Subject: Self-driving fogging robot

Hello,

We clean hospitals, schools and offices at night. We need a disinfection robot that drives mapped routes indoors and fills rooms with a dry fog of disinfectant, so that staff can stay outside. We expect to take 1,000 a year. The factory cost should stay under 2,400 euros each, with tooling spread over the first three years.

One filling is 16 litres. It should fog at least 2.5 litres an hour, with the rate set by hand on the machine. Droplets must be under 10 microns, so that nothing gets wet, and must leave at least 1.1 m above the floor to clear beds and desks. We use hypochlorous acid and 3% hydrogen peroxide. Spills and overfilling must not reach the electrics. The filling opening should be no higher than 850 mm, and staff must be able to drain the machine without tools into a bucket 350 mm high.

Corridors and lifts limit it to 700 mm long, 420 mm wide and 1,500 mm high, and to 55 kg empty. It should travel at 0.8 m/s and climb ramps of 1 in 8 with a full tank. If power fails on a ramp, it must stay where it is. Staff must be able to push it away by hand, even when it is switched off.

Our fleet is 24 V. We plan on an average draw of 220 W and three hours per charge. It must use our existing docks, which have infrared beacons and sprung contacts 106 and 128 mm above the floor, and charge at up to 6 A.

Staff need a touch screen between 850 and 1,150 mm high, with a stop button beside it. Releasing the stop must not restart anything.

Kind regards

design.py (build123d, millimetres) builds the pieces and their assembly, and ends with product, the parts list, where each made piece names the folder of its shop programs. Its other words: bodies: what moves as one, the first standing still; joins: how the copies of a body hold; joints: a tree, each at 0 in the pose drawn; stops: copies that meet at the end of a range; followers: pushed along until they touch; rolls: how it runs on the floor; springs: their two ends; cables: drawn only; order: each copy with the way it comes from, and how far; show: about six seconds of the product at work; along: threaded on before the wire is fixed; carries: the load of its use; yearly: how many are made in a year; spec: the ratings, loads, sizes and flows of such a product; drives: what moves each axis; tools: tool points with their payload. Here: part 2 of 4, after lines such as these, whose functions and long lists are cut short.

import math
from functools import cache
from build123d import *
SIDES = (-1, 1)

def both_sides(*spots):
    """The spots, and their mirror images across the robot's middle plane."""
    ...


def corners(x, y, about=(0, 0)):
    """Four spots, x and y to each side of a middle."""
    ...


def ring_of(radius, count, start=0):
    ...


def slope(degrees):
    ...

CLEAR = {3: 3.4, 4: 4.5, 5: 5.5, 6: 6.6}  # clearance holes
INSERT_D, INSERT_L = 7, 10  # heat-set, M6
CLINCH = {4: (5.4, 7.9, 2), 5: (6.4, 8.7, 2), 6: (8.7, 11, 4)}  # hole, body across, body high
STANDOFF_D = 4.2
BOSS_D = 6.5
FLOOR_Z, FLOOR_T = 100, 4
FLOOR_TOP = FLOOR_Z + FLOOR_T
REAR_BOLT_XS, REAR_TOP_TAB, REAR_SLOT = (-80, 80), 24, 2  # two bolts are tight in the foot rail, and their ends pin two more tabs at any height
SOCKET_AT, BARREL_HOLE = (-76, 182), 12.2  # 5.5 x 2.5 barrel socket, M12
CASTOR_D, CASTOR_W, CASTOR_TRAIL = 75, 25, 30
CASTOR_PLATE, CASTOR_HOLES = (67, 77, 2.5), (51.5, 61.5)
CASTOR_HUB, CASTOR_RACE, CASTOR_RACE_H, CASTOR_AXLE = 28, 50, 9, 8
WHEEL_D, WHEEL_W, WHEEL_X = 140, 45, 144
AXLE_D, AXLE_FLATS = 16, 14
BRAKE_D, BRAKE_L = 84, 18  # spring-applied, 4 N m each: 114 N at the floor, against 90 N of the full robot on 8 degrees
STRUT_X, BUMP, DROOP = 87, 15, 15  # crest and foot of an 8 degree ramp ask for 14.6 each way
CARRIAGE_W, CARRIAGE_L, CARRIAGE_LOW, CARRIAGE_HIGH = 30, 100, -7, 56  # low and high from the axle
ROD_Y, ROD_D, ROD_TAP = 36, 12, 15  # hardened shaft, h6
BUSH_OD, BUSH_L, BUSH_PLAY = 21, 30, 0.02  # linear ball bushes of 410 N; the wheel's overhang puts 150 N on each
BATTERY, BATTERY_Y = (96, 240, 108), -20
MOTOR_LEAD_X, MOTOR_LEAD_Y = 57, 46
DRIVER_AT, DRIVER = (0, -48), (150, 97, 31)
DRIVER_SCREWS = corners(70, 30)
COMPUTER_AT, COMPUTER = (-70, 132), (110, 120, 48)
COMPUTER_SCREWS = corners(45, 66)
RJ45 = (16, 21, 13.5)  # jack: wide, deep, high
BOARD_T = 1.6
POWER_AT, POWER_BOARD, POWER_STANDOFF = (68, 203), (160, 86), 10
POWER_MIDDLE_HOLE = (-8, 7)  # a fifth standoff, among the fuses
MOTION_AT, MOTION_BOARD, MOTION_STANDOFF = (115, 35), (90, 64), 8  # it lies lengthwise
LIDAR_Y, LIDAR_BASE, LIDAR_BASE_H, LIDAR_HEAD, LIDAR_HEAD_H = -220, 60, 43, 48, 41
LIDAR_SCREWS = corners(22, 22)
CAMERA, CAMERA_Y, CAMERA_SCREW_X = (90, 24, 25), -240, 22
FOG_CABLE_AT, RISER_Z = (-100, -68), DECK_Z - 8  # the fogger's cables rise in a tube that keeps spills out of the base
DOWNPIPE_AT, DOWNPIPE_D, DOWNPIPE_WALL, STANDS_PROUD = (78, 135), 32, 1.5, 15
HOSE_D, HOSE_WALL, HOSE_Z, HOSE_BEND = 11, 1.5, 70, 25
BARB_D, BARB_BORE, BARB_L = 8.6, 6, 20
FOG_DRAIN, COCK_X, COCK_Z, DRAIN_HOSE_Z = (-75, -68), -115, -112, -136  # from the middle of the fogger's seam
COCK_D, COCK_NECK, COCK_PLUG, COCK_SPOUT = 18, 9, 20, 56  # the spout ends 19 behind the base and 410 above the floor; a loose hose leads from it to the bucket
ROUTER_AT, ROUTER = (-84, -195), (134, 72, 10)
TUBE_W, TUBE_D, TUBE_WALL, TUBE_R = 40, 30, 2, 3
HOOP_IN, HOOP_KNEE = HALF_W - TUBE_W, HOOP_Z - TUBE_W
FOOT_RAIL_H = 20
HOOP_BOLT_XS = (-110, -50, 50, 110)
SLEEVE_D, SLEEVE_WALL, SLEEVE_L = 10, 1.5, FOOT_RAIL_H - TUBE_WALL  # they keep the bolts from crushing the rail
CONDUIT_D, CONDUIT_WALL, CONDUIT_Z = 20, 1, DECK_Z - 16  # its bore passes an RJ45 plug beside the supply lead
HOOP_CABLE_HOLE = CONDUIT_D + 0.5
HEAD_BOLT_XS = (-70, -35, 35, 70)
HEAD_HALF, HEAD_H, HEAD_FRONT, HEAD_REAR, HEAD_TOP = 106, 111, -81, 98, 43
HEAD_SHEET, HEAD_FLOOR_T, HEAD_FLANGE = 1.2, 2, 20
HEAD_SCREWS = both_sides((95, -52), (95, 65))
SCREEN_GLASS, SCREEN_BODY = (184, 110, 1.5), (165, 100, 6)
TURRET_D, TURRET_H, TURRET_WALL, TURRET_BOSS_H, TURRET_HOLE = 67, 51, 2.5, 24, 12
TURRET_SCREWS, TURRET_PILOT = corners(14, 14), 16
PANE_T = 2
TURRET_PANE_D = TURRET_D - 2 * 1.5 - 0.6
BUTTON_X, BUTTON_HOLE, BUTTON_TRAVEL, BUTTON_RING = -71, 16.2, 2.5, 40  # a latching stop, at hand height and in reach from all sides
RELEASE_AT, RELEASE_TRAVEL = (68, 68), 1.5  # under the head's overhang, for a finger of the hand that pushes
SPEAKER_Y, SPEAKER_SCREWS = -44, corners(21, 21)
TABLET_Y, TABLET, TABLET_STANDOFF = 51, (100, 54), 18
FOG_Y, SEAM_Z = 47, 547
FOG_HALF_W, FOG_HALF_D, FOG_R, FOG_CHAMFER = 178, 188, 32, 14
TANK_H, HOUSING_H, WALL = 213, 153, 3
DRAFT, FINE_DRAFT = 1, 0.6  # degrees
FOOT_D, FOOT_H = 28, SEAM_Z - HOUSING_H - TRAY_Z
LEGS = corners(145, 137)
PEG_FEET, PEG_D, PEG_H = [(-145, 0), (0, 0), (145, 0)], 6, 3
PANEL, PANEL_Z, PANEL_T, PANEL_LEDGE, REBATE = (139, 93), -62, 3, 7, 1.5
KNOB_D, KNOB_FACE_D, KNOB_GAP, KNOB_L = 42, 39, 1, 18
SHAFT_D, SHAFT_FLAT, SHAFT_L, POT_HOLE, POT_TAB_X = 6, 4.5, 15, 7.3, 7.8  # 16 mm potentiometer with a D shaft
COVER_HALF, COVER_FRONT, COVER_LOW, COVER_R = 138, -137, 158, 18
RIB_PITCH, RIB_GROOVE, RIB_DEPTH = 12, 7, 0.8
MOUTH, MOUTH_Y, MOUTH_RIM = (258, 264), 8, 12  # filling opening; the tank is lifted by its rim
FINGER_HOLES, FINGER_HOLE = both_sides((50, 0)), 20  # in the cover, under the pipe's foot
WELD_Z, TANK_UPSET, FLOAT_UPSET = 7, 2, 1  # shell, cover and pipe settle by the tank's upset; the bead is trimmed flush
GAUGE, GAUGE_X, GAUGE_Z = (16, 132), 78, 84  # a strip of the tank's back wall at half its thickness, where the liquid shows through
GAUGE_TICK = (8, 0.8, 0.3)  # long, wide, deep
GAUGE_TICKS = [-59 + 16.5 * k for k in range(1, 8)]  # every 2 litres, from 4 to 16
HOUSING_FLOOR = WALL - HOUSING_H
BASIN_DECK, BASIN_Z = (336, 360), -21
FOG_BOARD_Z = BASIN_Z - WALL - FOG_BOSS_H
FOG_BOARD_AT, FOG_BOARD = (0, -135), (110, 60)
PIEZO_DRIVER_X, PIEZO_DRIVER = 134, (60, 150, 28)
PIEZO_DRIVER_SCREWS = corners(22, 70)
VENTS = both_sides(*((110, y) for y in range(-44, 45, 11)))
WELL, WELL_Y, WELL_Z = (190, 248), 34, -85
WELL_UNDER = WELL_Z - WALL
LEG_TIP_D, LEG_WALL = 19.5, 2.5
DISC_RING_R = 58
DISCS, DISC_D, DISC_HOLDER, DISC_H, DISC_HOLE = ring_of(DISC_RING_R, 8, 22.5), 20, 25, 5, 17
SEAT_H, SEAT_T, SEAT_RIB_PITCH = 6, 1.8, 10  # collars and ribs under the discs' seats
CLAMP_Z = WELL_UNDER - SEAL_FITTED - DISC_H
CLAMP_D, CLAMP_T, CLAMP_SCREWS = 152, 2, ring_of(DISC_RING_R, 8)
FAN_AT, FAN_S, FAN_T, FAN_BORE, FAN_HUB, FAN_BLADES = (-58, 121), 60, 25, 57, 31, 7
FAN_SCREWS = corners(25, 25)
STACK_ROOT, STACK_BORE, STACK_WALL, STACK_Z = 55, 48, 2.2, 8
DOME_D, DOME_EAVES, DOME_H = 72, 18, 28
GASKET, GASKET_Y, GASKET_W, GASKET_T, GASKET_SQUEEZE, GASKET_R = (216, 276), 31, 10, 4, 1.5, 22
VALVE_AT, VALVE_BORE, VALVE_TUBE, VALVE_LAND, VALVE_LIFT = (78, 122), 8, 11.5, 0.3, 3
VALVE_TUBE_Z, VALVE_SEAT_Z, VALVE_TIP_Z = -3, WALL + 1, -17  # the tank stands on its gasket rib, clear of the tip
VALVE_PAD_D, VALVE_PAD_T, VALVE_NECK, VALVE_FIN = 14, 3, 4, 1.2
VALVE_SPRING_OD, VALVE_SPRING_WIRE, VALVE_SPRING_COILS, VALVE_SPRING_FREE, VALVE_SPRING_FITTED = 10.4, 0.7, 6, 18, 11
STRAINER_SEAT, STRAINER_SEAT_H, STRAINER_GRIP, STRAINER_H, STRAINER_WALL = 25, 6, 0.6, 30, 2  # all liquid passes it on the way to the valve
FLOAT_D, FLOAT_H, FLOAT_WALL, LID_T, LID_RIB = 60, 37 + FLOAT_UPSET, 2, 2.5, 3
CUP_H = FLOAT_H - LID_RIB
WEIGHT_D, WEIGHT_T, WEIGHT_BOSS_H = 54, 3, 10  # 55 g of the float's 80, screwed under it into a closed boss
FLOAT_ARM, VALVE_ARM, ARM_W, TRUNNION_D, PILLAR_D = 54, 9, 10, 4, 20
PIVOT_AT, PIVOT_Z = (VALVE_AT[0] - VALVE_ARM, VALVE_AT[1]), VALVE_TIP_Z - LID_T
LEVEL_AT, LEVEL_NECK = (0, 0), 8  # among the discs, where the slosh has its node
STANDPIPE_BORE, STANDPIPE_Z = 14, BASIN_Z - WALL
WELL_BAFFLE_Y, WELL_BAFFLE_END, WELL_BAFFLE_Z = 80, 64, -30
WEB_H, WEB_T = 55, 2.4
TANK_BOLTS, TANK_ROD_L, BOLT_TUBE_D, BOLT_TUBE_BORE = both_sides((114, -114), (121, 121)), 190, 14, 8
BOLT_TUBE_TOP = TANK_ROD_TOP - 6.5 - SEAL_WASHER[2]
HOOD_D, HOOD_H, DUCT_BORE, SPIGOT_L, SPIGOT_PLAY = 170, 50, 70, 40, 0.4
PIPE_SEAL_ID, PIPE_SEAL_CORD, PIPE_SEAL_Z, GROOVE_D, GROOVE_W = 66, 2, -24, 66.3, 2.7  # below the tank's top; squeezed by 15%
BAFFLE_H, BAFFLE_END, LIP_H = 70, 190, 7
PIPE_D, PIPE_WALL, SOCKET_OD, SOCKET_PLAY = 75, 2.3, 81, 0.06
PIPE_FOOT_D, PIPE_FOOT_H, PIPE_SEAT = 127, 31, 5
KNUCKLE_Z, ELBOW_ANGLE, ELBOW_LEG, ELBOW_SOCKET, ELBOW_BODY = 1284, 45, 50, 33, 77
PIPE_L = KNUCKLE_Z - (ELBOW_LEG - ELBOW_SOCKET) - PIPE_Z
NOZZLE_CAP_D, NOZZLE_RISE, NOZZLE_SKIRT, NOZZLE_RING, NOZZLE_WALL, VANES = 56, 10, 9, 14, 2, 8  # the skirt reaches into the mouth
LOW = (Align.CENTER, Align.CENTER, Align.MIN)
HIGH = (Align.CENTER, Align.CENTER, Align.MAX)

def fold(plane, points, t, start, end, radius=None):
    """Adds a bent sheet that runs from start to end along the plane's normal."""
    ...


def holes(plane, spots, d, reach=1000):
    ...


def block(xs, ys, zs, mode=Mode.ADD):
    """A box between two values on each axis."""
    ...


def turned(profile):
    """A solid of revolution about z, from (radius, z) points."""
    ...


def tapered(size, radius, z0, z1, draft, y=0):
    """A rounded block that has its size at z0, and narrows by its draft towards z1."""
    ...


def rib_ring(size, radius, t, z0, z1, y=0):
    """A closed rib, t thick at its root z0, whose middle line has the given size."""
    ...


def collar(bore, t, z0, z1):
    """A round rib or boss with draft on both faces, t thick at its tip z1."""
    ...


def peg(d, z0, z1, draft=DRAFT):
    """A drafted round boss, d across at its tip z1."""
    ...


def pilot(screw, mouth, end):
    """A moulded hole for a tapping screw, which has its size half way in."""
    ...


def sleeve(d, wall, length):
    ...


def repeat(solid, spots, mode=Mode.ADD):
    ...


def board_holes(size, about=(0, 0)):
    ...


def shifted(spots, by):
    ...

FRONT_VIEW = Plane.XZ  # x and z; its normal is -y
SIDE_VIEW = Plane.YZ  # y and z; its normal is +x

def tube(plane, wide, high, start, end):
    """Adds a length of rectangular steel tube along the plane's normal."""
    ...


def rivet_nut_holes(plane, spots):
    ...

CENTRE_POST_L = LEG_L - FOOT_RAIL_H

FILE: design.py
def make_foot_rail():
    with BuildPart() as rail:
        tube(SIDE_VIEW, TUBE_D, FOOT_RAIL_H, -HOOP_IN, HOOP_IN)
        holes(Plane.XY, [(0, 0)], HOOP_CABLE_HOLE)
        holes(Plane.XY, [(x, 0) for x in HOOP_BOLT_XS], CLEAR[6])
        holes(Plane.XY.offset(FOOT_RAIL_H / 2), [(x, 0) for x in HOOP_BOLT_XS], SLEEVE_D + 0.2, 5)
        holes(Plane.XY, [(x, 0) for x in REAR_BOLT_XS], CLEAR[4])
        rivet_nut_holes(Plane.XY.offset(FOOT_RAIL_H / 2), [(x, 0) for x in REAR_BOLT_XS])
    return rail.part


def make_centre_post():
    with BuildPart() as post:
        tube(Plane.XY, TUBE_D, TUBE_D, 0, CENTRE_POST_L)
    return post.part


def make_corner_cheek():
    with BuildPart() as cheek:
        Cylinder(TUBE_W - TUBE_WALL, TUBE_WALL)
        block((0, TUBE_W), (0, TUBE_W), (-TUBE_WALL, TUBE_WALL), Mode.INTERSECT)
    return cheek.part


def make_corner_cap():
    with BuildPart() as cap:
        Cylinder(TUBE_W, TUBE_D)
        Hole(TUBE_W - TUBE_WALL)
        block((0, TUBE_W), (0, TUBE_W), (-TUBE_D, TUBE_D), Mode.INTERSECT)
    return cap.part


# ---------------------------------------------------------------- Head

HEAD_RIM = HEAD_FLOOR_T + 0.6
HEAD_LINE = [(HEAD_REAR, HEAD_RIM), (HEAD_TOP, HEAD_H), (-HEAD_TOP, HEAD_H), (HEAD_FRONT, HEAD_RIM)]
SCREEN_FACE = Plane((0, (HEAD_REAR + HEAD_TOP) / 2, (HEAD_RIM + HEAD_H) / 2), x_dir=(-1, 0, 0), z_dir=(0, HEAD_H - HEAD_RIM, HEAD_REAR - HEAD_TOP))


def make_head_shell():
    with BuildPart() as shell:
        fold(SIDE_VIEW, HEAD_LINE, HEAD_SHEET, -HEAD_HALF, HEAD_HALF, 2 * HEAD_SHEET)
        with BuildSketch(SCREEN_FACE):
            RectangleRounded(SCREEN_BODY[0] + 1, SCREEN_BODY[1] + 1, 1)
        extrude(amount=3, both=True, mode=Mode.SUBTRACT)
        holes(Plane.XY, [(0, 0)], TURRET_PILOT + 0.4)
        holes(Plane.XY, TURRET_SCREWS, CLEAR[3])
        holes(Plane.XY, [(BUTTON_X, 0)], BUTTON_HOLE)
    return shell.part


def make_right_cheek():
    foot, inside = HEAD_FLOOR_T + 2 * HEAD_SHEET, HEAD_HALF - HEAD_SHEET
    with BuildPart() as cheek:
        with BuildSketch(SIDE_VIEW.offset(inside)) as outline:
            Polygon(*HEAD_LINE, align=None)
            fillet(outline.vertices().group_by(Axis.Y)[-1], 3 * HEAD_SHEET)
            offset(amount=-HEAD_SHEET)
            with Locations((0, 0)):
                Rectangle(4 * HEAD_REAR, 2 * foot, mode=Mode.SUBTRACT)
        extrude(amount=HEAD_SHEET)
        fold(FRONT_VIEW, [(HEAD_HALF - HEAD_FLANGE, HEAD_FLOOR_T), (HEAD_HALF, HEAD_FLOOR_T), (HEAD_HALF, foot + 1)], HEAD_SHEET, 4 - HEAD_REAR, -HEAD_FRONT - 4)
        holes(Plane.XY, [(x, y) for x, y in HEAD_SCREWS if x > 0], CLINCH[4][0])
    return cheek.part


def make_left_cheek():
    with BuildPart() as cheek:
        mirror(make_right_cheek(), about=Plane.YZ)
    return cheek.part


SPEAKER_STUDS = shifted(SPEAKER_SCREWS, (0, SPEAKER_Y))


def make_head_floor():
    with BuildPart() as floor:
        with BuildSketch():
            with Locations((0, (HEAD_FRONT + HEAD_REAR) / 2)):
                RectangleRounded(2 * HEAD_HALF, HEAD_REAR - HEAD_FRONT, 1)
        extrude(amount=HEAD_FLOOR_T)
        holes(Plane.XY, HEAD_SCREWS + [(x, 0) for x in HEAD_BOLT_XS], CLEAR[4])
        holes(Plane.XY, [(0, 0)], HOOP_CABLE_HOLE)
        holes(Plane.XY, shifted([(0, 0), *ring_of(8, 6), *ring_of(16, 12)], (0, SPEAKER_Y)), 4.5)  # sound holes
        holes(Plane.XY, [RELEASE_AT], BARREL_HOLE)
        holes(Plane.XY, SPEAKER_STUDS, 3)
        holes(Plane.XY, board_holes(TABLET, (0, TABLET_Y)), STANDOFF_D)
    return floor.part


def make_turret():
    top, lean, ledge = TURRET_D / 2, slope(FINE_DRAFT), TURRET_H - PANE_T
    seat = TURRET_PANE_D / 2 + 0.3
    with BuildPart() as turret:
        add(turned([(TURRET_HOLE / 2 - 0.1, -3), (TURRET_PILOT / 2 - 0.4, -3), (TURRET_PILOT / 2, 0), (top - TURRET_H * lean, 0), (top, TURRET_H), (seat, TURRET_H), (seat - 0.1, ledge), (top - TURRET_WALL - 0.5, ledge),
                    (top - TURRET_WALL - 0.5 - ledge * lean, TURRET_WALL), (TURRET_HOLE / 2, TURRET_WALL)]))
        repeat(peg(BOSS_D - 0.5, 1, TURRET_BOSS_H, FINE_DRAFT), TURRET_SCREWS)
        for mouth in (0, TURRET_BOSS_H):
            repeat(pilot(2.9, mouth, TURRET_BOSS_H / 2), TURRET_SCREWS, Mode.SUBTRACT)
    return turret.part


def make_turret_window():
    with BuildPart() as pane:
        Cylinder(TURRET_PANE_D / 2, PANE_T, align=LOW)
    return pane.part


# ---------------------------------------------------------------- Fogger

@cache
def fog_body(height, inset):
    """The fogger's form from its seam up (or down, if height is negative), inset from the skin."""
    h, half_w, half_d = abs(height) - inset, FOG_HALF_W - inset, FOG_HALF_D - inset
    lean = h * slope(DRAFT)
    with BuildPart() as body:
        with BuildSketch(SIDE_VIEW) as profile:
            Polygon((-half_d, 0), (half_d, 0), (half_d - lean, h), (lean - half_d, h), align=None)
            fillet(profile.vertices().group_by(Axis.Y)[-1], FOG_R - inset)
        extrude(amount=half_w, both=True)
        rims = [e for f in body.faces().filter_by(Axis.X) for e in f.edges() if e.center().Z > 1]
        chamfer(rims, FOG_CHAMFER - inset * (2 - math.sqrt(2)))
        with BuildSketch(FRONT_VIEW):
            Polygon((-half_w, 0), (half_w, 0), (half_w - 2 * lean, 2 * h), (2 * lean - half_w, 2 * h), align=None)
        extrude(amount=2 * half_d, both=True, mode=Mode.INTERSECT)
    return body.part if height > 0 else body.part.mirror(Plane.XY)


PANEL_FACE = Plane((0, -FOG_HALF_D - PANEL_Z * slope(DRAFT), PANEL_Z), x_dir=(1, 0, 0), z_dir=(0, -1, -slope(DRAFT)))
GAUGE_FACE = Plane((GAUGE_X, FOG_HALF_D - GAUGE_Z * slope(DRAFT), GAUGE_Z), x_dir=(-1, 0, 0), z_dir=(0, 1, slope(DRAFT)))
COCK_FACE = Plane((COCK_X, FOG_HALF_D + COCK_Z * slope(DRAFT), COCK_Z), x_dir=(-1, 0, 0), z_dir=(0, 1, -slope(DRAFT)))


def panel_window(reach=5):
    """The room for the knob's panel and the opening behind it, as a side core forms them along y."""
    with BuildPart() as window:
        with BuildSketch(PANEL_FACE.offset(-REBATE)):
            RectangleRounded(PANEL[0] + 0.4, PANEL[1] + 0.4, 5.2)
        extrude(amount=reach, dir=(0, -1, 0))
        with BuildSketch(PANEL_FACE.offset(-WALL)):
            RectangleRounded(PANEL[0] - 2 * PANEL_LEDGE, PANEL[1] - 2 * PANEL_LEDGE, 3)
        extrude(amount=WALL, dir=(0, -1, 0))
    return window.part


def gauge_recess(reach=5):
    """The gauge and its ticks, as a side core forms them along y."""
    long, wide, deep = GAUGE_TICK
    with BuildPart() as recess:
        with BuildSketch(GAUGE_FACE.offset(-REBATE)):
            RectangleRounded(*GAUGE, 5)
        extrude(amount=reach, dir=(0, 1, 0))
        with BuildSketch(GAUGE_FACE.offset(-REBATE - deep)):
            with Locations(*((0, z) for z in GAUGE_TICKS)):
                Rectangle(long, wide)
        extrude(amount=REBATE, dir=(0, 1, 0))
    return recess.part


def cock_hole(reach=5):
    with BuildPart() as hole:
        with BuildSketch(COCK_FACE.offset(-WALL)):
            Circle(BARREL_HOLE / 2 + 0.1)
        extrude(amount=reach, dir=(0, 1, 0))
    return hole.part


FOG_BOSSES = board_holes(FOG_BOARD, FOG_BOARD_AT) + both_sides(*shifted(PIEZO_DRIVER_SCREWS, (PIEZO_DRIVER_X, 0)))
SOLE = -HOUSING_H - FOOT_H
FOG_OVERFLOW, FOG_INLET = shifted([DOWNPIPE_AT, FOG_CABLE_AT], (0, -FOG_Y))
TUBES_TOP = SEAM_Z + HOUSING_FLOOR + STANDS_PROUD
HOSE_TOP = WELL_UNDER - 2
RISER_L, DOWNPIPE_L, HOSE_L = TUBES_TOP - RISER_Z, TUBES_TOP - FLOOR_TOP, SEAM_Z + HOSE_TOP - HOSE_Z


def make_riser():
    return sleeve(CONDUIT_D, CONDUIT_WALL, RISER_L)


def make_downpipe():
    return sleeve(DOWNPIPE_D, DOWNPIPE_WALL, DOWNPIPE_L)


def make_hose():
    return sleeve(HOSE_D, HOSE_WALL, HOSE_L)


def make_drain_hose():
    """From the well's barb, under the discs' leads, to the cock."""
    end, before = (COCK_FACE.from_local_coords((0, 0, -COCK_NECK - run)) for run in (1, 42))
    with BuildPart() as hose:
        with BuildLine() as way:
            FilletPolyline((*FOG_DRAIN, HOSE_TOP), (*FOG_DRAIN, DRAIN_HOSE_Z), (COCK_X, 100, DRAIN_HOSE_Z), before, end, radius=HOSE_BEND)
        with BuildSketch(Plane.XY.offset(HOSE_TOP)):
            with Locations(FOG_DRAIN):
                Circle(HOSE_D / 2)
                Circle(HOSE_D / 2 - HOSE_WALL, mode=Mode.SUBTRACT)
        sweep(path=way.wire())
    return hose.part


def housing_room(inset):
    """The housing's form with its hollow feet, inset from the skin."""
    with BuildPart() as room:
        add(fog_body(-HOUSING_H, inset))
        repeat(peg(FOOT_D - 1 - 2 * inset, HOUSING_FLOOR + 1, SOLE + inset, 4), LEGS + PEG_FEET)
    return room.part


def make_fogger_housing():
    with BuildPart() as housing:
        add(housing_room(0))
        add(housing_room(WALL), mode=Mode.SUBTRACT)
        repeat(peg(PEG_D, SOLE + 1, SOLE - PEG_H, 2), PEG_FEET)  # they locate it on the tray
        with BuildSketch(Plane.XY.offset(HOUSING_FLOOR)):  # air inlet under the drivers
            with Locations(*VENTS):
                SlotOverall(40, 5)
        extrude(amount=-WALL, mode=Mode.SUBTRACT)
        holes(Plane.XY, LEGS, CLEAR[5])
        holes(Plane.XY, [FOG_INLET], CONDUIT_D + 1.5)
        holes(Plane.XY, [FOG_OVERFLOW], DOWNPIPE_D + 1.5)
        add([panel_window(), cock_hole()], mode=Mode.SUBTRACT)
    return housing.part


def make_knob_panel():
    with BuildPart() as panel:
        with BuildSketch():
            RectangleRounded(*PANEL, 5)
        extrude(amount=PANEL_T)
        holes(Plane.XY, [(0, 0)], POT_HOLE)
        holes(Plane.XY, [(POT_TAB_X, 0)], 3)
    return panel.part


KNOB_WALL, KNOB_BOSS_WALL, KNOB_BOSS_Z = 2.2, 1.4, 5
CRUSH_RIB, CRUSH = 1, 0.1  # three ribs, and how far each reaches into the shaft


def shaft_section(grow, z):
    """The potentiometer's D shaft, grown all round."""
    with BuildSketch(Plane.XY.offset(z)) as section:
        Circle(SHAFT_D / 2 + grow)
        with Locations((0, SHAFT_FLAT + SHAFT_D / 2 + grow)):
            Rectangle(2 * SHAFT_D, 2 * SHAFT_D, mode=Mode.SUBTRACT)
    return section.sketch


def make_knob():
    inner = KNOB_L - KNOB_WALL
    with BuildPart() as knob:
        add(turned([(0, KNOB_GAP), (KNOB_D / 2, KNOB_GAP), (KNOB_FACE_D / 2, KNOB_L), (0, KNOB_L)]))
        fillet(knob.edges().group_by(Axis.Z)[-1], 1.5)
        add(turned([(0, KNOB_GAP), (KNOB_D / 2 - KNOB_WALL, KNOB_GAP), (KNOB_FACE_D / 2 - KNOB_WALL + 0.2, inner), (0, inner)]), mode=Mode.SUBTRACT)
        extrude(shaft_section(KNOB_BOSS_WALL, KNOB_BOSS_Z), amount=inner + 1 - KNOB_BOSS_Z, taper=-FINE_DRAFT)
        extrude(shaft_section(0, KNOB_BOSS_Z), amount=inner - KNOB_BOSS_Z, taper=FINE_DRAFT, mode=Mode.SUBTRACT)
        ribs = [*ring_of(SHAFT_D / 2 + CRUSH_RIB / 2 - CRUSH, 3, 210)[:2], (0, SHAFT_FLAT - SHAFT_D / 2 + CRUSH_RIB / 2 - CRUSH)]
        repeat(peg(CRUSH_RIB, inner + 1, KNOB_BOSS_Z + 1, FINE_DRAFT), ribs)  # the bore wedges on the D shaft, and these take up its tolerance
    return knob.part


def basin_room(inset):
    """The basin's well and four legs, inset from their outer faces."""
    grow, tip = WALL - inset, SOLE + WALL
    with BuildPart() as room:
        add(tapered((WELL[0] + 2 * grow, WELL[1] + 2 * grow), 12 + grow, BASIN_Z, WELL_Z - grow, DRAFT, WELL_Y))
        repeat(peg(LEG_TIP_D - 2 * LEG_WALL * inset / WALL, BASIN_Z, tip + inset, 1.4), LEGS)
    return room.part


FAN_BOSSES = shifted(FAN_SCREWS, FAN_AT)
PILLAR_Z = PIVOT_Z - TRUNNION_D / 2
BARB_Z = WELL_UNDER - BARB_L


def stack_room(out):
    """The fan's stack, out from its inner face."""
    return turned([(0, WELL_UNDER), (STACK_ROOT / 2 + out, WELL_UNDER), (STACK_BORE / 2 + out, STACK_Z), (0, STACK_Z)])


def leg_web(leg):
    """A drafted web under the basin's deck, from a leg to the nearest part of the well."""
    reach = WELL[1] / 2 - 12
    start = Vector(*leg, BASIN_Z)
    way = Vector(math.copysign(WELL[0] / 2 - 12, leg[0]), max(WELL_Y - reach, leg[1]), BASIN_Z) - start
    root, tip = WEB_T / 2, WEB_T / 2 - WEB_H * slope(FINE_DRAFT)
    with BuildPart() as web:
        with BuildSketch(Plane(start, x_dir=Vector(0, 0, 1).cross(way), z_dir=way)):
            Polygon((-root, -1), (-tip, -WEB_H), (tip, -WEB_H), (root, -1), align=None)
        extrude(amount=way.length)
    return web.part


def seat_spoke(boss):
    """A drafted rib under the well, through a boss of the clamp plate, from the inner ring to the outer."""
    root, tip = SEAT_T / 2 + (SEAT_H + 1) * slope(FINE_DRAFT), SEAT_T / 2
    with BuildPart() as spoke:
        with BuildSketch(Plane((*boss, WELL_UNDER), x_dir=(-boss[1], boss[0], 0), z_dir=(*boss, 0))):
            Polygon((-root, 1), (-tip, -SEAT_H), (tip, -SEAT_H), (root, 1), align=None)
        extrude(amount=SEAT_RIB_PITCH, both=True)
    return spoke.part


def make_basin():
    under, deck_under = WELL_UNDER, BASIN_Z - WALL
    with BuildPart() as basin:
        with BuildSketch(Plane.XY.offset(deck_under)):
            RectangleRounded(*BASIN_DECK, 20)
        extrude(amount=WALL)
        add(basin_room(0))
        add([leg_web(leg) for leg in LEGS])
        add(basin_room(WALL), mode=Mode.SUBTRACT)
        holes(Plane.XY, LEGS, CLEAR[5])
        # rings and spokes tie the discs' seats to the bosses, so that the floor doesn't give under the seals
        add([collar(2 * (DISC_RING_R + k * SEAT_RIB_PITCH) - SEAT_T, SEAT_T, under + 1, under - SEAT_H) for k in (-1, 0, 1)])
        add([seat_spoke(boss) for boss in CLAMP_SCREWS])
        repeat(peg(DISC_HOLDER + SEAT_T, under, CLAMP_Z), DISCS, Mode.SUBTRACT)
        # seats of the discs, and the bosses of their clamp plate
        holes(Plane.XY, DISCS, DISC_HOLE)
        repeat(collar(DISC_HOLDER + 0.5, SEAT_T, under + 1, under - SEAT_H), DISCS)
        repeat(peg(BOSS_D, under + 1, CLAMP_Z), CLAMP_SCREWS)
        repeat(peg(BOSS_D, WELL_Z - 1, WELL_Z + 5), CLAMP_SCREWS)
        repeat(pilot(2.9, CLAMP_Z, CLAMP_Z + 12.5), CLAMP_SCREWS, Mode.SUBTRACT)
        # the fan's stack and bosses; the bosses of board and drivers
        repeat(stack_room(STACK_WALL), [FAN_AT])
        repeat(stack_room(0), [FAN_AT], Mode.SUBTRACT)
        repeat(peg(BOSS_D + 0.5, WELL_Z - 1, WELL_Z + 8), FAN_BOSSES)
        repeat(pilot(3.5, under, under + 8.5), FAN_BOSSES, Mode.SUBTRACT)
        repeat(peg(BOSS_D, deck_under + 1, FOG_BOARD_Z), FOG_BOSSES)
        repeat(pilot(2.9, FOG_BOARD_Z, deck_under), FOG_BOSSES, Mode.SUBTRACT)
        # the float's hollow pillar, with a pair of pegs for each trunnion
        repeat(peg(PILLAR_D, WELL_Z - 1, PILLAR_Z, FINE_DRAFT), [PIVOT_AT])
        repeat(peg(PILLAR_D - 2 * LEG_WALL, under, PILLAR_Z - LEG_WALL, FINE_DRAFT), [PIVOT_AT], Mode.SUBTRACT)
        repeat(peg(2.6, PILLAR_Z - 1, PIVOT_Z + 4), corners(TRUNNION_D / 2 + 1.6, ARM_W / 2 + 1.7, PIVOT_AT))
        # the splash wall, which locates the gasket and carries the tank's floor
        add(rib_ring((GASKET[0] - GASKET_W - 2.8, GASKET[1] - GASKET_W - 2.8), GASKET_R - GASKET_W / 2 - 1.4, 2.4, BASIN_Z, 0, GASKET_Y))
        holes(Plane.XY, [LEVEL_AT], LEVEL_NECK + 0.2)
        # a baffle from the left wall; the standpipe, which spills if the valve leaks; the barbs of both hoses
        with BuildSketch(Plane.XY.offset(WELL_Z - 1)):
            with Locations((WELL_BAFFLE_END, WELL_BAFFLE_Y)):
                Rectangle(WELL_BAFFLE_END + WELL[0] / 2 + 1, WEB_T, align=(Align.MAX, Align.CENTER))
        extrude(amount=WELL_BAFFLE_Z - WELL_Z + 1, taper=FINE_DRAFT)
        repeat(collar(STANDPIPE_BORE, 1.4, WELL_Z - 1, STANDPIPE_Z), [FOG_OVERFLOW])
        repeat(peg(BARB_D - 0.2, under + 1, BARB_Z, FINE_DRAFT), [FOG_DRAIN, FOG_OVERFLOW])
        repeat(peg(BARB_BORE, WELL_Z, BARB_Z, FINE_DRAFT), [FOG_DRAIN, FOG_OVERFLOW], Mode.SUBTRACT)
        # the bosses of the tank's bolts
        repeat(peg(BOLT_TUBE_D, BASIN_Z - 1, 0, FINE_DRAFT), TANK_BOLTS)
        repeat(turned([(0, 0), (INSERT_D / 2, 0), (INSERT_D / 2, -INSERT_L), (INSERT_D / 2 - 0.15, BASIN_Z), (0, BASIN_Z)]), TANK_BOLTS, Mode.SUBTRACT)
    return basin.part


def make_clamp_plate():
    with BuildPart() as plate:
        Cylinder(CLAMP_D / 2, CLAMP_T, align=HIGH)
        Hole(38)
        holes(Plane.XY, DISCS, 14)
        holes(Plane.XY, CLAMP_SCREWS, CLEAR[3])
    return plate.part


def make_gasket():
    with BuildPart() as gasket:
        with BuildSketch():
            RectangleRounded(GASKET[0] + GASKET_W, GASKET[1] + GASKET_W, GASKET_R + GASKET_W / 2)
            RectangleRounded(GASKET[0] - GASKET_W, GASKET[1] - GASKET_W, GASKET_R - GASKET_W / 2, mode=Mode.SUBTRACT)
        extrude(amount=GASKET_T)
    return gasket.part

def make_float_cup():
    r, lean = FLOAT_D / 2, CUP_H * slope(DRAFT)
    with BuildPart() as cup:
        add(turned([(0, 0), (r - lean, 0), (r, CUP_H), (r - FLOAT_WALL, CUP_H), (r - lean - FLOAT_WALL, FLOAT_WALL), (0, FLOAT_WALL)]))
        add(peg(BOSS_D, 1, WEIGHT_BOSS_H))
        add(pilot(2.9, 0, WEIGHT_BOSS_H - FLOAT_WALL), mode=Mode.SUBTRACT)
    return cup.part


def make_float_weight():
    with BuildPart() as weight:
        Cylinder(WEIGHT_D / 2, WEIGHT_T, align=HIGH)
        Hole(CLEAR[3] / 2)
    return weight.part


def make_float_lid():
    """With its arm, which rocks on two trunnions and lifts the valve with its end."""
    reach = FLOAT_ARM + VALVE_ARM + 4
    with BuildPart() as lid:
        with BuildSketch():
            Circle(FLOAT_D / 2)
            with Locations((reach / 2, 0)):
                RectangleRounded(reach, ARM_W, 2)
        extrude(amount=LID_T)
        add(sleeve(FLOAT_D, FLOAT_WALL, LID_RIB).moved(Location((0, 0, -LID_RIB))))  # the rib that is welded to the cup
        for s in SIDES:
            with Locations((FLOAT_ARM, s * (ARM_W + PILLAR_D) / 4, 0)):
                Cylinder(TRUNNION_D / 2, (PILLAR_D - ARM_W) / 2, rotation=(90, 0, 0))
    return lid.part


VALVE_FOOT_Z = VALVE_TUBE_Z - VALVE_SPRING_FITTED


def make_valve_stem():
    """A foot for the spring, four fins that run in the bore and stop under it, and a neck for the pad."""
    foot, neck, head, shoulder = VALVE_TUBE / 2, VALVE_NECK / 2, VALVE_SEAT_Z + VALVE_PAD_T, VALVE_TUBE_Z - VALVE_LIFT
    guide, stop = VALVE_BORE / 2 - 0.2, VALVE_SPRING_OD / 2 - VALVE_SPRING_WIRE - 0.15
    with BuildPart() as stem:
        add(turned([(0, VALVE_TIP_Z), (foot, VALVE_FOOT_Z - 1.2), (foot, VALVE_FOOT_Z - 0.04), (0, VALVE_FOOT_Z + 0.1)]))
        add(turned([(0, VALVE_SEAT_Z - 1), (neck, VALVE_SEAT_Z - 0.9), (neck, head), (neck + 0.9, head), (neck + 0.9, head + 0.6), (1, head + 3), (0, head + 3)]))
        with BuildSketch(FRONT_VIEW):
            Polygon(*both_sides((guide, VALVE_SEAT_Z))[::-1], (-guide, shoulder), (-stop, shoulder), *both_sides((stop, VALVE_FOOT_Z - 0.5)), (stop, shoulder), (guide, shoulder), align=None)
        outline = extrude(amount=VALVE_FIN, both=True, mode=Mode.PRIVATE)
        with BuildSketch(Plane.XY.offset(VALVE_TIP_Z)):
            tip, root = VALVE_FIN / 2, VALVE_FIN / 2 + foot * slope(DRAFT)
            Polygon((-foot, -tip), (0, -root), (foot, -tip), (foot, tip), (0, root), (-foot, tip), align=None)
        fins = outline & extrude(amount=head - VALVE_TIP_Z, mode=Mode.PRIVATE)
        add([fins, fins.rotate(Axis.Z, 90)])
    return stem.part


def make_valve_spring():
    return sleeve(VALVE_SPRING_OD, VALVE_SPRING_WIRE, VALVE_SPRING_FITTED)


def make_valve_pad():
    with BuildPart() as pad:
        Cylinder(VALVE_PAD_D / 2, VALVE_PAD_T, align=LOW)
        Hole(VALVE_NECK / 2 - 0.1)
    return pad.part


def make_strainer():  # the mesh in its six windows is left off
    bore = (STRAINER_SEAT - STRAINER_GRIP) / 2
    rim, under = bore + STRAINER_WALL, STRAINER_H - STRAINER_WALL
    with BuildPart() as strainer:
        add(turned([(bore, 0), (rim, 0), (rim, STRAINER_H), (0, STRAINER_H), (0, under), (bore, under)]))
        with Locations((0, 0, 1)):
            with PolarLocations(bore, 6):
                Box(3 * STRAINER_WALL, 8, under - 2, align=LOW, mode=Mode.SUBTRACT)
    return strainer.part


def cover_zone(grow, draft):
    """The part of the tank's top and back that the cover takes."""
    depth = 2 * FOG_HALF_D
    return tapered((2 * (COVER_HALF + grow), depth), COVER_R + grow, COVER_LOW - grow, TANK_H + 2, draft, COVER_FRONT - grow + depth / 2)


def tank_room(inset):
    """The tank's form with the cover's recess, inset from the skin."""
    recess = cover_zone(inset, -FINE_DRAFT).cut(fog_body(TANK_H, WALL + inset))
    return fog_body(TANK_H, inset).cut(recess)


def make_tank_shell():
    with BuildPart() as tank:
        add(tank_room(0))
        add(tank_room(WALL), mode=Mode.SUBTRACT)
        split(bisect_by=Plane.XY.offset(WELD_Z))
        add(rib_ring((MOUTH[0] + 3.4, MOUTH[1] + 3.4), 16.7, 2.4, TANK_H - 2 * WALL + 1, TANK_H - 2 * WALL - MOUTH_RIM, MOUTH_Y))
        with BuildSketch(Plane.XY.offset(TANK_H)):
            with Locations((0, MOUTH_Y)):
                RectangleRounded(*MOUTH, 15)
        extrude(amount=-4 * WALL, mode=Mode.SUBTRACT)
        add(gauge_recess(), mode=Mode.SUBTRACT)
    return tank.part


DUCT_TOP = TANK_H - TANK_UPSET - WALL - 1.5  # clear of the cover when the weld has settled
BOLT_TUBE_NECK = BOLT_TUBE_TOP / 2  # the two pins of each tube meet here
DUCT_NECK = DUCT_TOP - SPIGOT_L - 2  # the two cores meet here


def duct_line(out):
    """Hood and duct as (radius, z), out from their inner face."""
    neck = DUCT_BORE / 2 - (DUCT_TOP - DUCT_NECK) * slope(FINE_DRAFT)
    knee = neck + (DUCT_NECK - HOOD_H) * slope(FINE_DRAFT)
    return [(HOOD_D / 2 + 1.4 * out, 0), (knee + out, HOOD_H + 0.4 * out), (neck + out, DUCT_NECK)]


def dome_room(out):
    """The dome over the fan's stack, out from its inner face. What condenses on it runs down outside the stack."""
    return turned([(0, 0), (DOME_D / 2 + out, 0), (DOME_D / 2 + out - 1, DOME_EAVES + out), (0, DOME_H + out)])


def strainer_seat():
    """A collar round the valve, with two gaps through which the tank runs empty."""
    top = WALL + STRAINER_SEAT_H
    with BuildPart() as seat:
        add(collar(STRAINER_SEAT - 3, 1.5, WALL - 1, top))
        with BuildSketch(SIDE_VIEW):
            Polygon((-3.5, WALL), (3.5, WALL), (4, top), (-4, top), align=None)
        extrude(amount=STRAINER_SEAT, both=True, mode=Mode.SUBTRACT)
    return seat.part


def make_tank_floor():
    """It seats on the housing, and carries all that meets the basin."""
    lip_top = 1
    with BuildPart() as floor:
        add(fog_body(TANK_H, 0))
        add(fog_body(TANK_H, WALL).moved(Location((0, 0, WALL))), mode=Mode.SUBTRACT)
        split(bisect_by=Plane.XY.offset(WELD_Z), keep=Keep.BOTTOM)
        add(rib_ring((2 * (FOG_HALF_W - WALL) - 3, 2 * (FOG_HALF_D - WALL) - 3), 26, 2.2, lip_top, -LIP_H))  # nests in the housing
        add(rib_ring(GASKET, GASKET_R, 2, lip_top, BASIN_Z + GASKET_T - GASKET_SQUEEZE, GASKET_Y))  # presses the gasket
        with BuildSketch(SIDE_VIEW):
            Polygon((-1.3, 1), (1.3, 1), (0.55, BAFFLE_H), (-0.55, BAFFLE_H), align=None)
        fin = extrude(amount=BAFFLE_END, mode=Mode.PRIVATE) & peg(2 * BAFFLE_END - 30, 0, BAFFLE_H, 10)
        add([fin.rotate(Axis.Z, a) for a in range(45, 360, 90)])
        add(turned([(0, 0), *duct_line(WALL + 0.2)[:2], (DUCT_BORE / 2 + WALL - 0.7, DUCT_TOP), (0, DUCT_TOP)]))
        add(turned([(0, 0), *duct_line(0), (DUCT_BORE / 2, DUCT_TOP - 2), (DUCT_BORE / 2 + 0.7, DUCT_TOP), (0, DUCT_TOP)]), mode=Mode.SUBTRACT)
        repeat(peg(BOLT_TUBE_D, 1, BOLT_TUBE_TOP, FINE_DRAFT), TANK_BOLTS)
        for mouth in (0, BOLT_TUBE_TOP):
            repeat(peg(BOLT_TUBE_BORE, mouth, BOLT_TUBE_NECK, FINE_DRAFT), TANK_BOLTS, Mode.SUBTRACT)
        repeat(dome_room(WALL), [FAN_AT])
        repeat(dome_room(0), [FAN_AT], Mode.SUBTRACT)
        repeat(peg(VALVE_TUBE, 1, VALVE_TUBE_Z), [VALVE_AT])
        repeat(strainer_seat(), [VALVE_AT])
        repeat(peg(VALVE_BORE + 2 * VALVE_LAND + 0.15, WALL, VALVE_SEAT_Z, 30), [VALVE_AT])
        repeat(peg(VALVE_BORE, VALVE_SEAT_Z, VALVE_TUBE_Z, FINE_DRAFT), [VALVE_AT], Mode.SUBTRACT)
        repeat(peg(4, 1, VALVE_TIP_Z + 1), [PIVOT_AT])  # keeps the float's trunnions between their pegs
    return floor.part


def make_tank_cover():
    grooves = Plane((0, 0, TANK_H), x_dir=(1, 1, 0), z_dir=(1, -1, 0))
    with BuildPart() as cover:
        add(fog_body(TANK_H, 0))
        add(fog_body(TANK_H, WALL), mode=Mode.SUBTRACT)
        add(cover_zone(-0.3, FINE_DRAFT), mode=Mode.INTERSECT)
        add(rib_ring((MOUTH[0] - 3, MOUTH[1] - 3), 13.5, 2, TANK_H - WALL + 1, TANK_H - WALL - 8, MOUTH_Y))  # lip in the mouth
        with BuildSketch(grooves):
            with GridLocations(RIB_PITCH, 0, 37, 1):
                Polygon((-RIB_GROOVE, RIB_DEPTH), (0, -RIB_DEPTH), (RIB_GROOVE - 2, RIB_DEPTH * 5 / 7), (RIB_GROOVE - 2, RIB_DEPTH), align=None)
        extrude(amount=2 * FOG_HALF_W, both=True, mode=Mode.SUBTRACT)
        holes(Plane.XY, [(0, 0)], DUCT_BORE + 0.8)
        holes(Plane.XY, FINGER_HOLES, FINGER_HOLE)
    return cover.part


def make_pipe_foot():
    lean, seat, rim = slope(FINE_DRAFT), (PIPE_D + SOCKET_PLAY) / 2, PIPE_FOOT_D / 2
    spigot, tip, bore = (DUCT_BORE - SPIGOT_PLAY) / 2 + WALL * lean, -WALL - SPIGOT_L, PIPE_SEAL_ID / 2 - 2  # the spigot slides into the duct
    low, high = PIPE_SEAL_Z - GROOVE_W / 2, PIPE_SEAL_Z + GROOVE_W / 2
    groove = [(spigot + low * lean, low - 0.15), (GROOVE_D / 2, low), (GROOVE_D / 2, high), (spigot + high * lean, high + 0.15)]
    with BuildPart() as foot:
        add(turned([(rim - 2.8, 0), (rim, 0), (rim - 0.1, 3), (SOCKET_OD / 2 + 1, PIPE_FOOT_H), (seat + (PIPE_FOOT_H - PIPE_SEAT) * lean, PIPE_FOOT_H), (seat, PIPE_SEAT),
                    (bore + (PIPE_SEAT - tip) * lean, PIPE_SEAT), (bore, tip), (spigot + tip * lean - 0.5, tip), (spigot + (tip + 1) * lean, tip + 1), *groove, (spigot + 2.5 * lean, 2.5),
                    (seat + 2.3, 2.5), (seat + 2.6, PIPE_FOOT_H - 3), (seat + 3.7, PIPE_FOOT_H - 3), (rim - 3, 2)]))
    return foot.part


def make_mist_pipe():
    return sleeve(PIPE_D, PIPE_WALL, PIPE_L)


MITRE = Plane((0, 0, 0), x_dir=(1, 0, 0), z_dir=(0, -slope(ELBOW_ANGLE / 2), 1))
SOCKET_MOUTH = (PIPE_D + SOCKET_PLAY) / 2 + ELBOW_SOCKET * slope(FINE_DRAFT)


def elbow_leg(line):
    """One leg of the elbow up to the mitre: (radius, z) points below the knuckle, closed by a ball."""
    ball = line[-1][0]
    with BuildPart() as leg:
        with BuildSketch(Plane.XZ):
            with BuildLine():
                Polyline((0, ball), (0, line[0][1]), *line)
                RadiusArc((ball, 0), (0, ball), -ball)
            make_face()
        revolve(axis=Axis.Z)
        split(bisect_by=MITRE, keep=Keep.BOTTOM)
    return leg.part


def elbow_bore():
    shoulder, bore = ELBOW_SOCKET - ELBOW_LEG, PIPE_D / 2 - PIPE_WALL
    return [(SOCKET_MOUTH, -ELBOW_LEG), ((PIPE_D + SOCKET_PLAY) / 2, shoulder), (bore + 0.3, shoulder), (bore, 0)]


def make_elbow():
    shoulder = ELBOW_SOCKET - ELBOW_LEG
    with BuildPart() as elbow:
        add(elbow_leg([(SOCKET_OD / 2, -ELBOW_LEG), (SOCKET_OD / 2, shoulder - 0.5), (ELBOW_BODY / 2, shoulder + 3), (ELBOW_BODY / 2, 0)]))
        add(elbow_leg(elbow_bore()), mode=Mode.SUBTRACT)
        mirror(about=MITRE)
    return elbow.part


NOZZLE_RING_D = 2 * SOCKET_MOUTH - 0.2
VANE_EDGE = [(NOZZLE_RING_D / 2 - NOZZLE_WALL - 0.3, 0), (NOZZLE_CAP_D / 2 + 0.3, NOZZLE_RISE)]


def make_nozzle():
    ring, cap, lean = NOZZLE_RING_D / 2, NOZZLE_CAP_D / 2, NOZZLE_RING * slope(DRAFT)
    crown, hem = NOZZLE_RISE + 4.5, (NOZZLE_RISE + NOZZLE_SKIRT) * slope(DRAFT)
    with BuildPart() as nozzle:
        add(turned([(ring, 0), (ring - NOZZLE_WALL, 0), (ring - NOZZLE_WALL + 2 * lean, -NOZZLE_RING), (ring - lean, -NOZZLE_RING)]))
        with BuildSketch(Plane.XZ):  # the cap: a drum with a low dome and a round shoulder
            with BuildLine():
                Polyline((cap, NOZZLE_RISE), (cap - hem, -NOZZLE_SKIRT), (cap - 2 + hem, -NOZZLE_SKIRT), (cap - 2, NOZZLE_RISE))
                RadiusArc((cap - 2, NOZZLE_RISE + 2.6), (cap, NOZZLE_RISE), 2.8)
                Polyline((4, crown - NOZZLE_WALL), (0, crown - NOZZLE_WALL), (0, crown), (4, crown))
                TangentArc((4, crown - NOZZLE_WALL), (cap - 2, NOZZLE_RISE), tangent=(1, 0))
                TangentArc((4, crown), (cap - 2, NOZZLE_RISE + 2.6), tangent=(1, 0))
            make_face()
        revolve(axis=Axis.Z)
        with BuildSketch(SIDE_VIEW):
            Polygon((-0.7, -NOZZLE_RING), (0.7, -NOZZLE_RING), (1.05, crown), (-1.05, crown), align=None)
        blade = extrude(amount=ring, mode=Mode.PRIVATE)
        with BuildSketch(FRONT_VIEW):
            Polygon((cap - 1, -8), (ring - 1, -8), (ring - 1, 0), *VANE_EDGE, (cap - 1, NOZZLE_RISE), align=None)
        vane = blade & extrude(amount=NOZZLE_WALL, both=True, mode=Mode.PRIVATE)
        add([vane.rotate(Axis.Z, 360 * (k + 0.5) / VANES) for k in range(VANES)])
    return nozzle.part


# ---------------------------------------------------------------- Circuit boards, bare

def bare_board(size, *more_holes):
    with BuildPart() as board:
        with BuildSketch():
            Rectangle(*size)
        extrude(amount=BOARD_T)
        holes(Plane.XY, [*board_holes(size), *more_holes], 3.2)
    return board.part


def make_power_board():
    return bare_board(POWER_BOARD, POWER_MIDDLE_HOLE)


def make_motion_board():
    return bare_board(MOTION_BOARD)


def make_fog_board():
    return bare_board(FOG_BOARD)


# ---------------------------------------------------------------- Bought: castor, hub motor, bush

CASTOR_AXIS = Location((0, CASTOR_TRAIL, CASTOR_D / 2 - FLOOR_Z), (0, 90, 0))
CASTOR_RIM, CASTOR_GUARD = CASTOR_D - 10, 50


def make_castor_plate():
    t = CASTOR_PLATE[2]
    crown = -2 * t - CASTOR_RACE_H
    with BuildPart() as plate:
        with BuildSketch():
            RectangleRounded(*CASTOR_PLATE[:2], 6)
        extrude(amount=-t)
        holes(Plane.XY, corners(CASTOR_HOLES[0] / 2, CASTOR_HOLES[1] / 2), CLEAR[6])
        add(turned([(0, -t), (18, -t), (23, -t - 4), (5, -t - 4), (5, crown - 0.1), (7.5, crown - 0.1), (5, crown - 2.5), (0, crown - 2.5)]))  # upper race and king pin
    return plate.part


def make_castor_fork():
    t = CASTOR_PLATE[2]
    top, axle = -t - CASTOR_RACE_H, CASTOR_AXIS.position.Z
    with BuildPart() as fork:
        half = CASTOR_HUB / 2 + t
        fold(FRONT_VIEW, [(half, -FLOOR_Z), (half, top), (-half, top), (-half, -FLOOR_Z)], t, -CASTOR_D, CASTOR_D)
        with BuildSketch(SIDE_VIEW) as outline:
            Polygon((-CASTOR_RACE / 2, top), (-CASTOR_RACE / 2, top - 8), (CASTOR_TRAIL - 9, axle - 11), (CASTOR_TRAIL + 12, axle - 11), (CASTOR_TRAIL + 12, top - 14), (CASTOR_RACE / 2, top), align=None)
            fillet(outline.vertices().group_by(Axis.Y)[0], 9)
        extrude(amount=CASTOR_D, both=True, mode=Mode.INTERSECT)
        add(turned([(0, top - 1), (CASTOR_RACE / 2, top - 1), (CASTOR_RACE / 2, top + 2), (23, top + 4.9), (0, top + 4.9)]))  # lower race
        Hole(5.05)
        with Locations(CASTOR_AXIS):
            with Locations(*((0, 0, s * (CASTOR_HUB / 2 - 0.5)) for s in SIDES)):
                Cylinder(CASTOR_GUARD / 2, 1)  # thread guards
            Cylinder(CASTOR_AXLE / 2, CASTOR_D, mode=Mode.SUBTRACT)
    return fork.part


def make_castor_axle():
    half, r = CASTOR_HUB / 2 + CASTOR_PLATE[2], CASTOR_AXLE / 2
    end = [(r, half), (6.5, half), (6, half + 2), (3, half + 3), (0, half + 3)]  # riveted heads
    return turned([*end, *((x, -z) for x, z in end[::-1])])


def make_castor_wheel():
    half, rim, well = CASTOR_W / 2, CASTOR_RIM / 2, CASTOR_GUARD / 2 + 0.5
    face = [(CASTOR_AXLE / 2 + 0.05, half + 0.4), (9, half + 0.4), (9, 5), (well, 5), (well, half), (rim, half), (rim, 5), (rim + 2, 5)]
    return turned([*face, *((r, -z) for r, z in face[::-1])])


def tyre(d, bore, width, shoulder):
    with BuildPart() as tread:
        Cylinder(d / 2, width)
        fillet(tread.edges().filter_by(GeomType.CIRCLE), shoulder)
        Hole(bore / 2)
    return tread.part


def make_castor_tyre():
    with BuildPart() as tread:
        add(tyre(CASTOR_D, CASTOR_RIM, CASTOR_W, 4))
        add(make_castor_wheel(), mode=Mode.SUBTRACT)
    return tread.part


# The hub motor's axis is z, with +z towards its carriage
MOTOR_RIM, MAGNET_OD, MAGNET_ID, STATOR_D, STACK = 116, 107, 101, 100, 24
BEARING_ID, BEARING_OD, BEARING_W = 15, 32, 9  # 6002-2RS
AXLE_SHOULDER = WHEEL_X - STRUT_X - CARRIAGE_W / 2
AXLE_END = AXLE_SHOULDER + CARRIAGE_W


def make_motor_axle():
    r = BEARING_ID / 2
    with BuildPart() as axle:
        add(turned([(0, -18), (r, -18), (r, 23), (10, 23), (10, AXLE_SHOULDER), (AXLE_D / 2, AXLE_SHOULDER), (AXLE_D / 2, AXLE_END - 0.6), (AXLE_D / 2 - 0.6, AXLE_END), (3.5, AXLE_END), (3.5, 0), (0, 0)]))
        for s in SIDES:
            block((s * AXLE_FLATS / 2, s * AXLE_D), (-AXLE_D, AXLE_D), (AXLE_SHOULDER, AXLE_END), Mode.SUBTRACT)
    return axle.part


def make_motor_stator():
    with BuildPart() as stator:
        with BuildSketch():  # 27 wound teeth
            Circle(STATOR_D / 2)
            with PolarLocations(STATOR_D / 2 - 6, 27):
                Rectangle(14, 2.5, mode=Mode.SUBTRACT)
            Circle(30, mode=Mode.SUBTRACT)
        extrude(amount=STACK / 2, both=True)
        Cylinder(31, 6)
        Cylinder(10, 17.8)
        Hole(BEARING_ID / 2)
    return stator.part


def make_motor_encoder():
    with BuildPart() as encoder:
        with Locations((0, 0, STACK / 2)):
            Cylinder(36, BOARD_T, align=LOW)
            with PolarLocations(31, 3, angular_range=60):
                Box(5, 4, 3.6, align=LOW)  # Hall sensors
        Hole(24)
    return encoder.part


def make_motor_magnets():
    with BuildPart() as magnets:
        Cylinder(MAGNET_OD / 2, STACK)
        Hole(MAGNET_ID / 2)
    return magnets.part


def make_motor_shell():
    rim, seat = MOTOR_RIM / 2, BEARING_OD / 2
    with BuildPart() as shell:
        add(turned([(0, -22), (rim, -22), (rim, 18), (MAGNET_OD / 2, 18), (MAGNET_OD / 2, -18), (seat + 4, -18), (seat + 4, -9), (seat, -9), (seat, -18), (12, -18), (12, -19), (0, -19)]))
    return shell.part


def make_motor_cover():
    rim, seat = MOTOR_RIM / 2, BEARING_OD / 2
    with BuildPart() as cover:
        add(turned([(12, 22), (rim, 22), (rim, 18), (seat + 4, 18), (seat + 4, 9), (seat, 9), (seat, 18), (12, 18)]))
    return cover.part


def make_motor_bearing():
    with BuildPart() as bearing:
        Cylinder(BEARING_OD / 2, BEARING_W, align=LOW)
        Hole(BEARING_ID / 2 + 0.02)
    return bearing.part


def make_motor_seal():
    with BuildPart() as seal:
        add(turned([(BEARING_ID / 2 + 0.02, 20), (9, 18.5), (12, 18.5), (12, 22), (11, 22), (11, 19.5), (9.5, 19.5), (BEARING_ID / 2 + 0.02, 21.5)]))
    return seal.part


BRAKE_Z = WHEEL_W / 2


def make_brake_body():
    """Coil, springs and plates, keyed to the axle."""
    r, bore, inner = BRAKE_D / 2, 10, BRAKE_Z + 4.3
    return turned([(bore, inner), (r - 3, inner), (r - 3, BRAKE_Z), (r, BRAKE_Z), (r, BRAKE_Z + BRAKE_L - 1), (r - 1, BRAKE_Z + BRAKE_L), (bore, BRAKE_Z + BRAKE_L)])


def make_brake_disc():
    """The lining, on a hub of the motor's cover."""
    r, hub = BRAKE_D / 2 - 4, BRAKE_Z - 0.5
    return turned([(12, hub), (20, hub), (20, BRAKE_Z + 1), (r, BRAKE_Z + 1), (r, BRAKE_Z + 4), (12, BRAKE_Z + 4)])


def make_motor_tyre():
    return tyre(WHEEL_D, MOTOR_RIM, WHEEL_W, 10)


def make_bush():  # its ring grooves are left off
    end = [(ROD_D / 2 + 0.02, 0.6), (8.7, 0.6), (8.7, 0), (BUSH_OD / 2 - 0.4, 0), (BUSH_OD / 2, 0.4)]  # the seal lies inside the sleeve
    return turned([*end, *((r, BUSH_L - z) for r, z in end[::-1])])


# ---------------------------------------------------------------- Bought: electrics

def sockets(spots, size):
    """Keyed sockets that stand out of a case."""
    with Locations(*spots):
        Box(*size)


BATTERY_LEADS = {"plus": (-32, 95), "minus": (-41, 80), "charge": (-32, 65), "data": (-41, 50)}  # x and z on its rear


def make_battery():
    with BuildPart() as battery:
        Box(*BATTERY, align=LOW)
        fillet(battery.edges(), 4)
        sockets([(x, BATTERY[1] / 2, z) for x, z in BATTERY_LEADS.values()], (7, 8, 8))
    return battery.part


def flanged_case(size, flange, screws, hole):
    """An aluminium case with cooling ribs on a plate that has four screw holes."""
    with BuildPart() as case:
        Box(*flange, 2, align=LOW)
        Box(*size, align=LOW)
        with Locations((0, 0, size[2])):
            with GridLocations(8, 0, int(size[0] / 8) - 1, 1):
                Box(4, size[1], 8, mode=Mode.SUBTRACT)
        holes(Plane.XY, screws, hole)
    return case.part


DRIVER_PORTS = {"left": -MOTOR_LEAD_X, "right": MOTOR_LEAD_X, "stop": -18, "supply": 0, "can": 18}
PORT_Z = 16


def make_motor_driver():
    with BuildPart() as driver:
        add(flanged_case((DRIVER[0] - 22, *DRIVER[1:]), DRIVER[:2], DRIVER_SCREWS, CLEAR[4]))
        sockets([(x, DRIVER[1] / 2, PORT_Z) for x in DRIVER_PORTS.values()], (13, 8, 10))
    return driver.part


COMPUTER_PORTS = {"lidar": (35, -COMPUTER[1] / 2, 38), "camera": (20, -COMPUTER[1] / 2, 38), "supply": (15, COMPUTER[1] / 2, 20), "head": (-15, COMPUTER[1] / 2, 30), "serial": (COMPUTER[0] / 2, -22, 34)}


def make_computer():
    with BuildPart() as computer:
        add(flanged_case(COMPUTER, (COMPUTER[0], COMPUTER[1] + 22), COMPUTER_SCREWS, CLEAR[4]))
        sockets(COMPUTER_PORTS.values(), (8, 8, 8))
        sockets([COMPUTER_PORTS["head"]], (RJ45[0], 8, RJ45[2]))
    return computer.part


PIEZO_PORT_Z = 12


def make_piezo_driver():
    with BuildPart() as driver:
        add(flanged_case((PIEZO_DRIVER[0], PIEZO_DRIVER[1] - 20, PIEZO_DRIVER[2]), PIEZO_DRIVER[:2], PIEZO_DRIVER_SCREWS, CLEAR[3]))
        sockets([(0, y, PIEZO_DRIVER[2]) for x, y in DISCS if x > 0], (14, 6, 10))
        sockets([(0, 10 - PIEZO_DRIVER[1] / 2, PIEZO_PORT_Z)], (14, 8, 10))
    return driver.part


def make_lidar_base():
    with BuildPart() as base:
        with BuildSketch():
            RectangleRounded(LIDAR_BASE, LIDAR_BASE, 4)
        extrude(amount=LIDAR_BASE_H)
        holes(Plane.XY, LIDAR_SCREWS, 3, 8)
        holes(Plane.XY.offset(LIDAR_BASE_H), [(0, 0)], 16.1, 12)
        block((-5, 5), (LIDAR_BASE / 2 - 1, LIDAR_BASE / 2 + 1), (10, 18))
    return base.part


def make_lidar_head():
    with BuildPart() as head:
        add(turned([(0, -12), (8, -12), (8, 0.5), (LIDAR_HEAD / 2, 0.5), (LIDAR_HEAD / 2 - 2, LIDAR_HEAD_H - 2), (LIDAR_HEAD / 2 - 4, LIDAR_HEAD_H), (0, LIDAR_HEAD_H)]))
        holes(FRONT_VIEW.offset(LIDAR_HEAD / 2), both_sides((6, 23)), 8, 4)  # emitter and receiver
    return head.part


def make_depth_camera():
    with BuildPart() as camera:
        with BuildSketch(FRONT_VIEW):
            SlotOverall(CAMERA[0], CAMERA[2])
        extrude(amount=CAMERA[1])
        holes(FRONT_VIEW, both_sides((CAMERA_SCREW_X, 0)), 3, 8)
        holes(FRONT_VIEW.offset(CAMERA[1]), [(-28, 0), (0, 0), (28, 0)], 10, 1)
    return camera.part


def make_router():
    with BuildPart() as router:
        with BuildSketch():
            RectangleRounded(*ROUTER[:2], 7)
        extrude(amount=ROUTER[2])
        fillet(router.edges().filter_by(Plane.XY), 2)
        for y, wide in ((-18, 8), (-2, 13)):
            block((ROUTER[0] / 2 - 6, ROUTER[0] / 2), (y - wide / 2, y + wide / 2), (3, 7), Mode.SUBTRACT)
        block((-54, -36), (-ROUTER[1] / 2, 1 - ROUTER[1] / 2), (4, 6), Mode.SUBTRACT)
    return router.part


def make_screen():
    with BuildPart() as screen:
        with BuildSketch():
            RectangleRounded(*SCREEN_GLASS[:2], 4)
        extrude(amount=SCREEN_GLASS[2])
        Box(*SCREEN_BODY, align=HIGH)
    return screen.part


def make_display_computer():
    with BuildPart() as tablet:
        add(bare_board(TABLET))
        Box(32, 26, 10, align=LOW)  # processor and its heat sink
        sockets([(x, 5 - TABLET[1] / 2, 4) for x in (-30, -18, 30)], (8, 10, 7))
        sockets([((RJ45[1] - TABLET[0]) / 2, 0, BOARD_T + RJ45[2] / 2)], (RJ45[1], RJ45[0], RJ45[2]))
        sockets([(TABLET[0] / 2 - 5, -6, BOARD_T + 4)], (10, 8, 8))  # supply
        sockets([(30, 5, 3)], (20, 5, 4))
    return tablet.part


def make_speaker():
    with BuildPart() as speaker:
        with BuildSketch():
            RectangleRounded(52, 52, 5)
        extrude(amount=1.5)
        add(turned([(0, 0), (24, 0), (16, 18), (20, 18), (20, 32), (0, 32)]))
        add(turned([(0, 0), (22, 0), (8, 14), (0, 11)]), mode=Mode.SUBTRACT)
        holes(Plane.XY, SPEAKER_SCREWS, CLEAR[3], 5)
    return speaker.part


def make_ceiling_camera():
    with BuildPart() as camera:
        Box(36, 36, BOARD_T, align=LOW)
        Box(15, 15, 9, align=LOW)
        Cylinder(7, 22, align=LOW)
        holes(Plane.XY, TURRET_SCREWS, 3.2)
    return camera.part


def panel_body(flange_d, flange_h, neck_d, neck_l):
    """A part for a round panel hole: its flange stands on z = 0, its threaded neck goes down."""
    return turned([(0, -neck_l), (neck_d / 2, -neck_l), (neck_d / 2, 0), (flange_d / 2, 0), (flange_d / 2, flange_h - 0.6), (flange_d / 2 - 0.6, flange_h), (0, flange_h)])


def make_nut(d, across, high):
    with BuildPart() as nut:
        with BuildSketch():
            RegularPolygon(across / 2, 6, major_radius=False)
            Circle(d / 2, mode=Mode.SUBTRACT)
        extrude(amount=high)
    return nut.part


def make_head_button():
    bezel = 6 - BUTTON_TRAVEL
    with BuildPart() as button:
        add(panel_body(19, bezel, 16, 24))
        holes(Plane.XY.offset(bezel), [(0, 0)], 12.1, 6 + BUTTON_TRAVEL)
    return button.part


def make_head_button_cap():
    return turned([(0, -2), (6, -2), (6, 6), (11.5, 6), (11.5, 8.5), (8, 10.5), (0, 11)])


def make_head_button_ring():
    with BuildPart() as ring:
        Cylinder(BUTTON_RING / 2, 0.5, align=HIGH)
        Hole(BUTTON_HOLE / 2)
    return ring.part


def make_release_body():
    with BuildPart() as body:
        add(panel_body(14, 1.5, 12, 12))
        Cylinder(5, 18, align=HIGH)
        sockets([(s * 2.5, 0, -20.5) for s in SIDES], (0.5, 2.2, 5))
        holes(Plane.XY.offset(1.5), [(0, 0)], 9.2, 2.6 + RELEASE_TRAVEL)
    return body.part


def make_release_cap():
    return turned([(0, -1), (4.5, -1), (4.5, 1.55), (4.25, 1.8), (0, 1.8)])


def make_charge_socket():
    with BuildPart() as socket:
        add(panel_body(13.8, 2, 12, 14))
        add(turned([(1.2, -8), (3.15, -8), (3.15, 2), (0, 2), (0, 1), (1.2, 1)]), mode=Mode.SUBTRACT)
    return socket.part


def make_dock_receiver():
    return panel_body(15, 2.5, 12, 16)
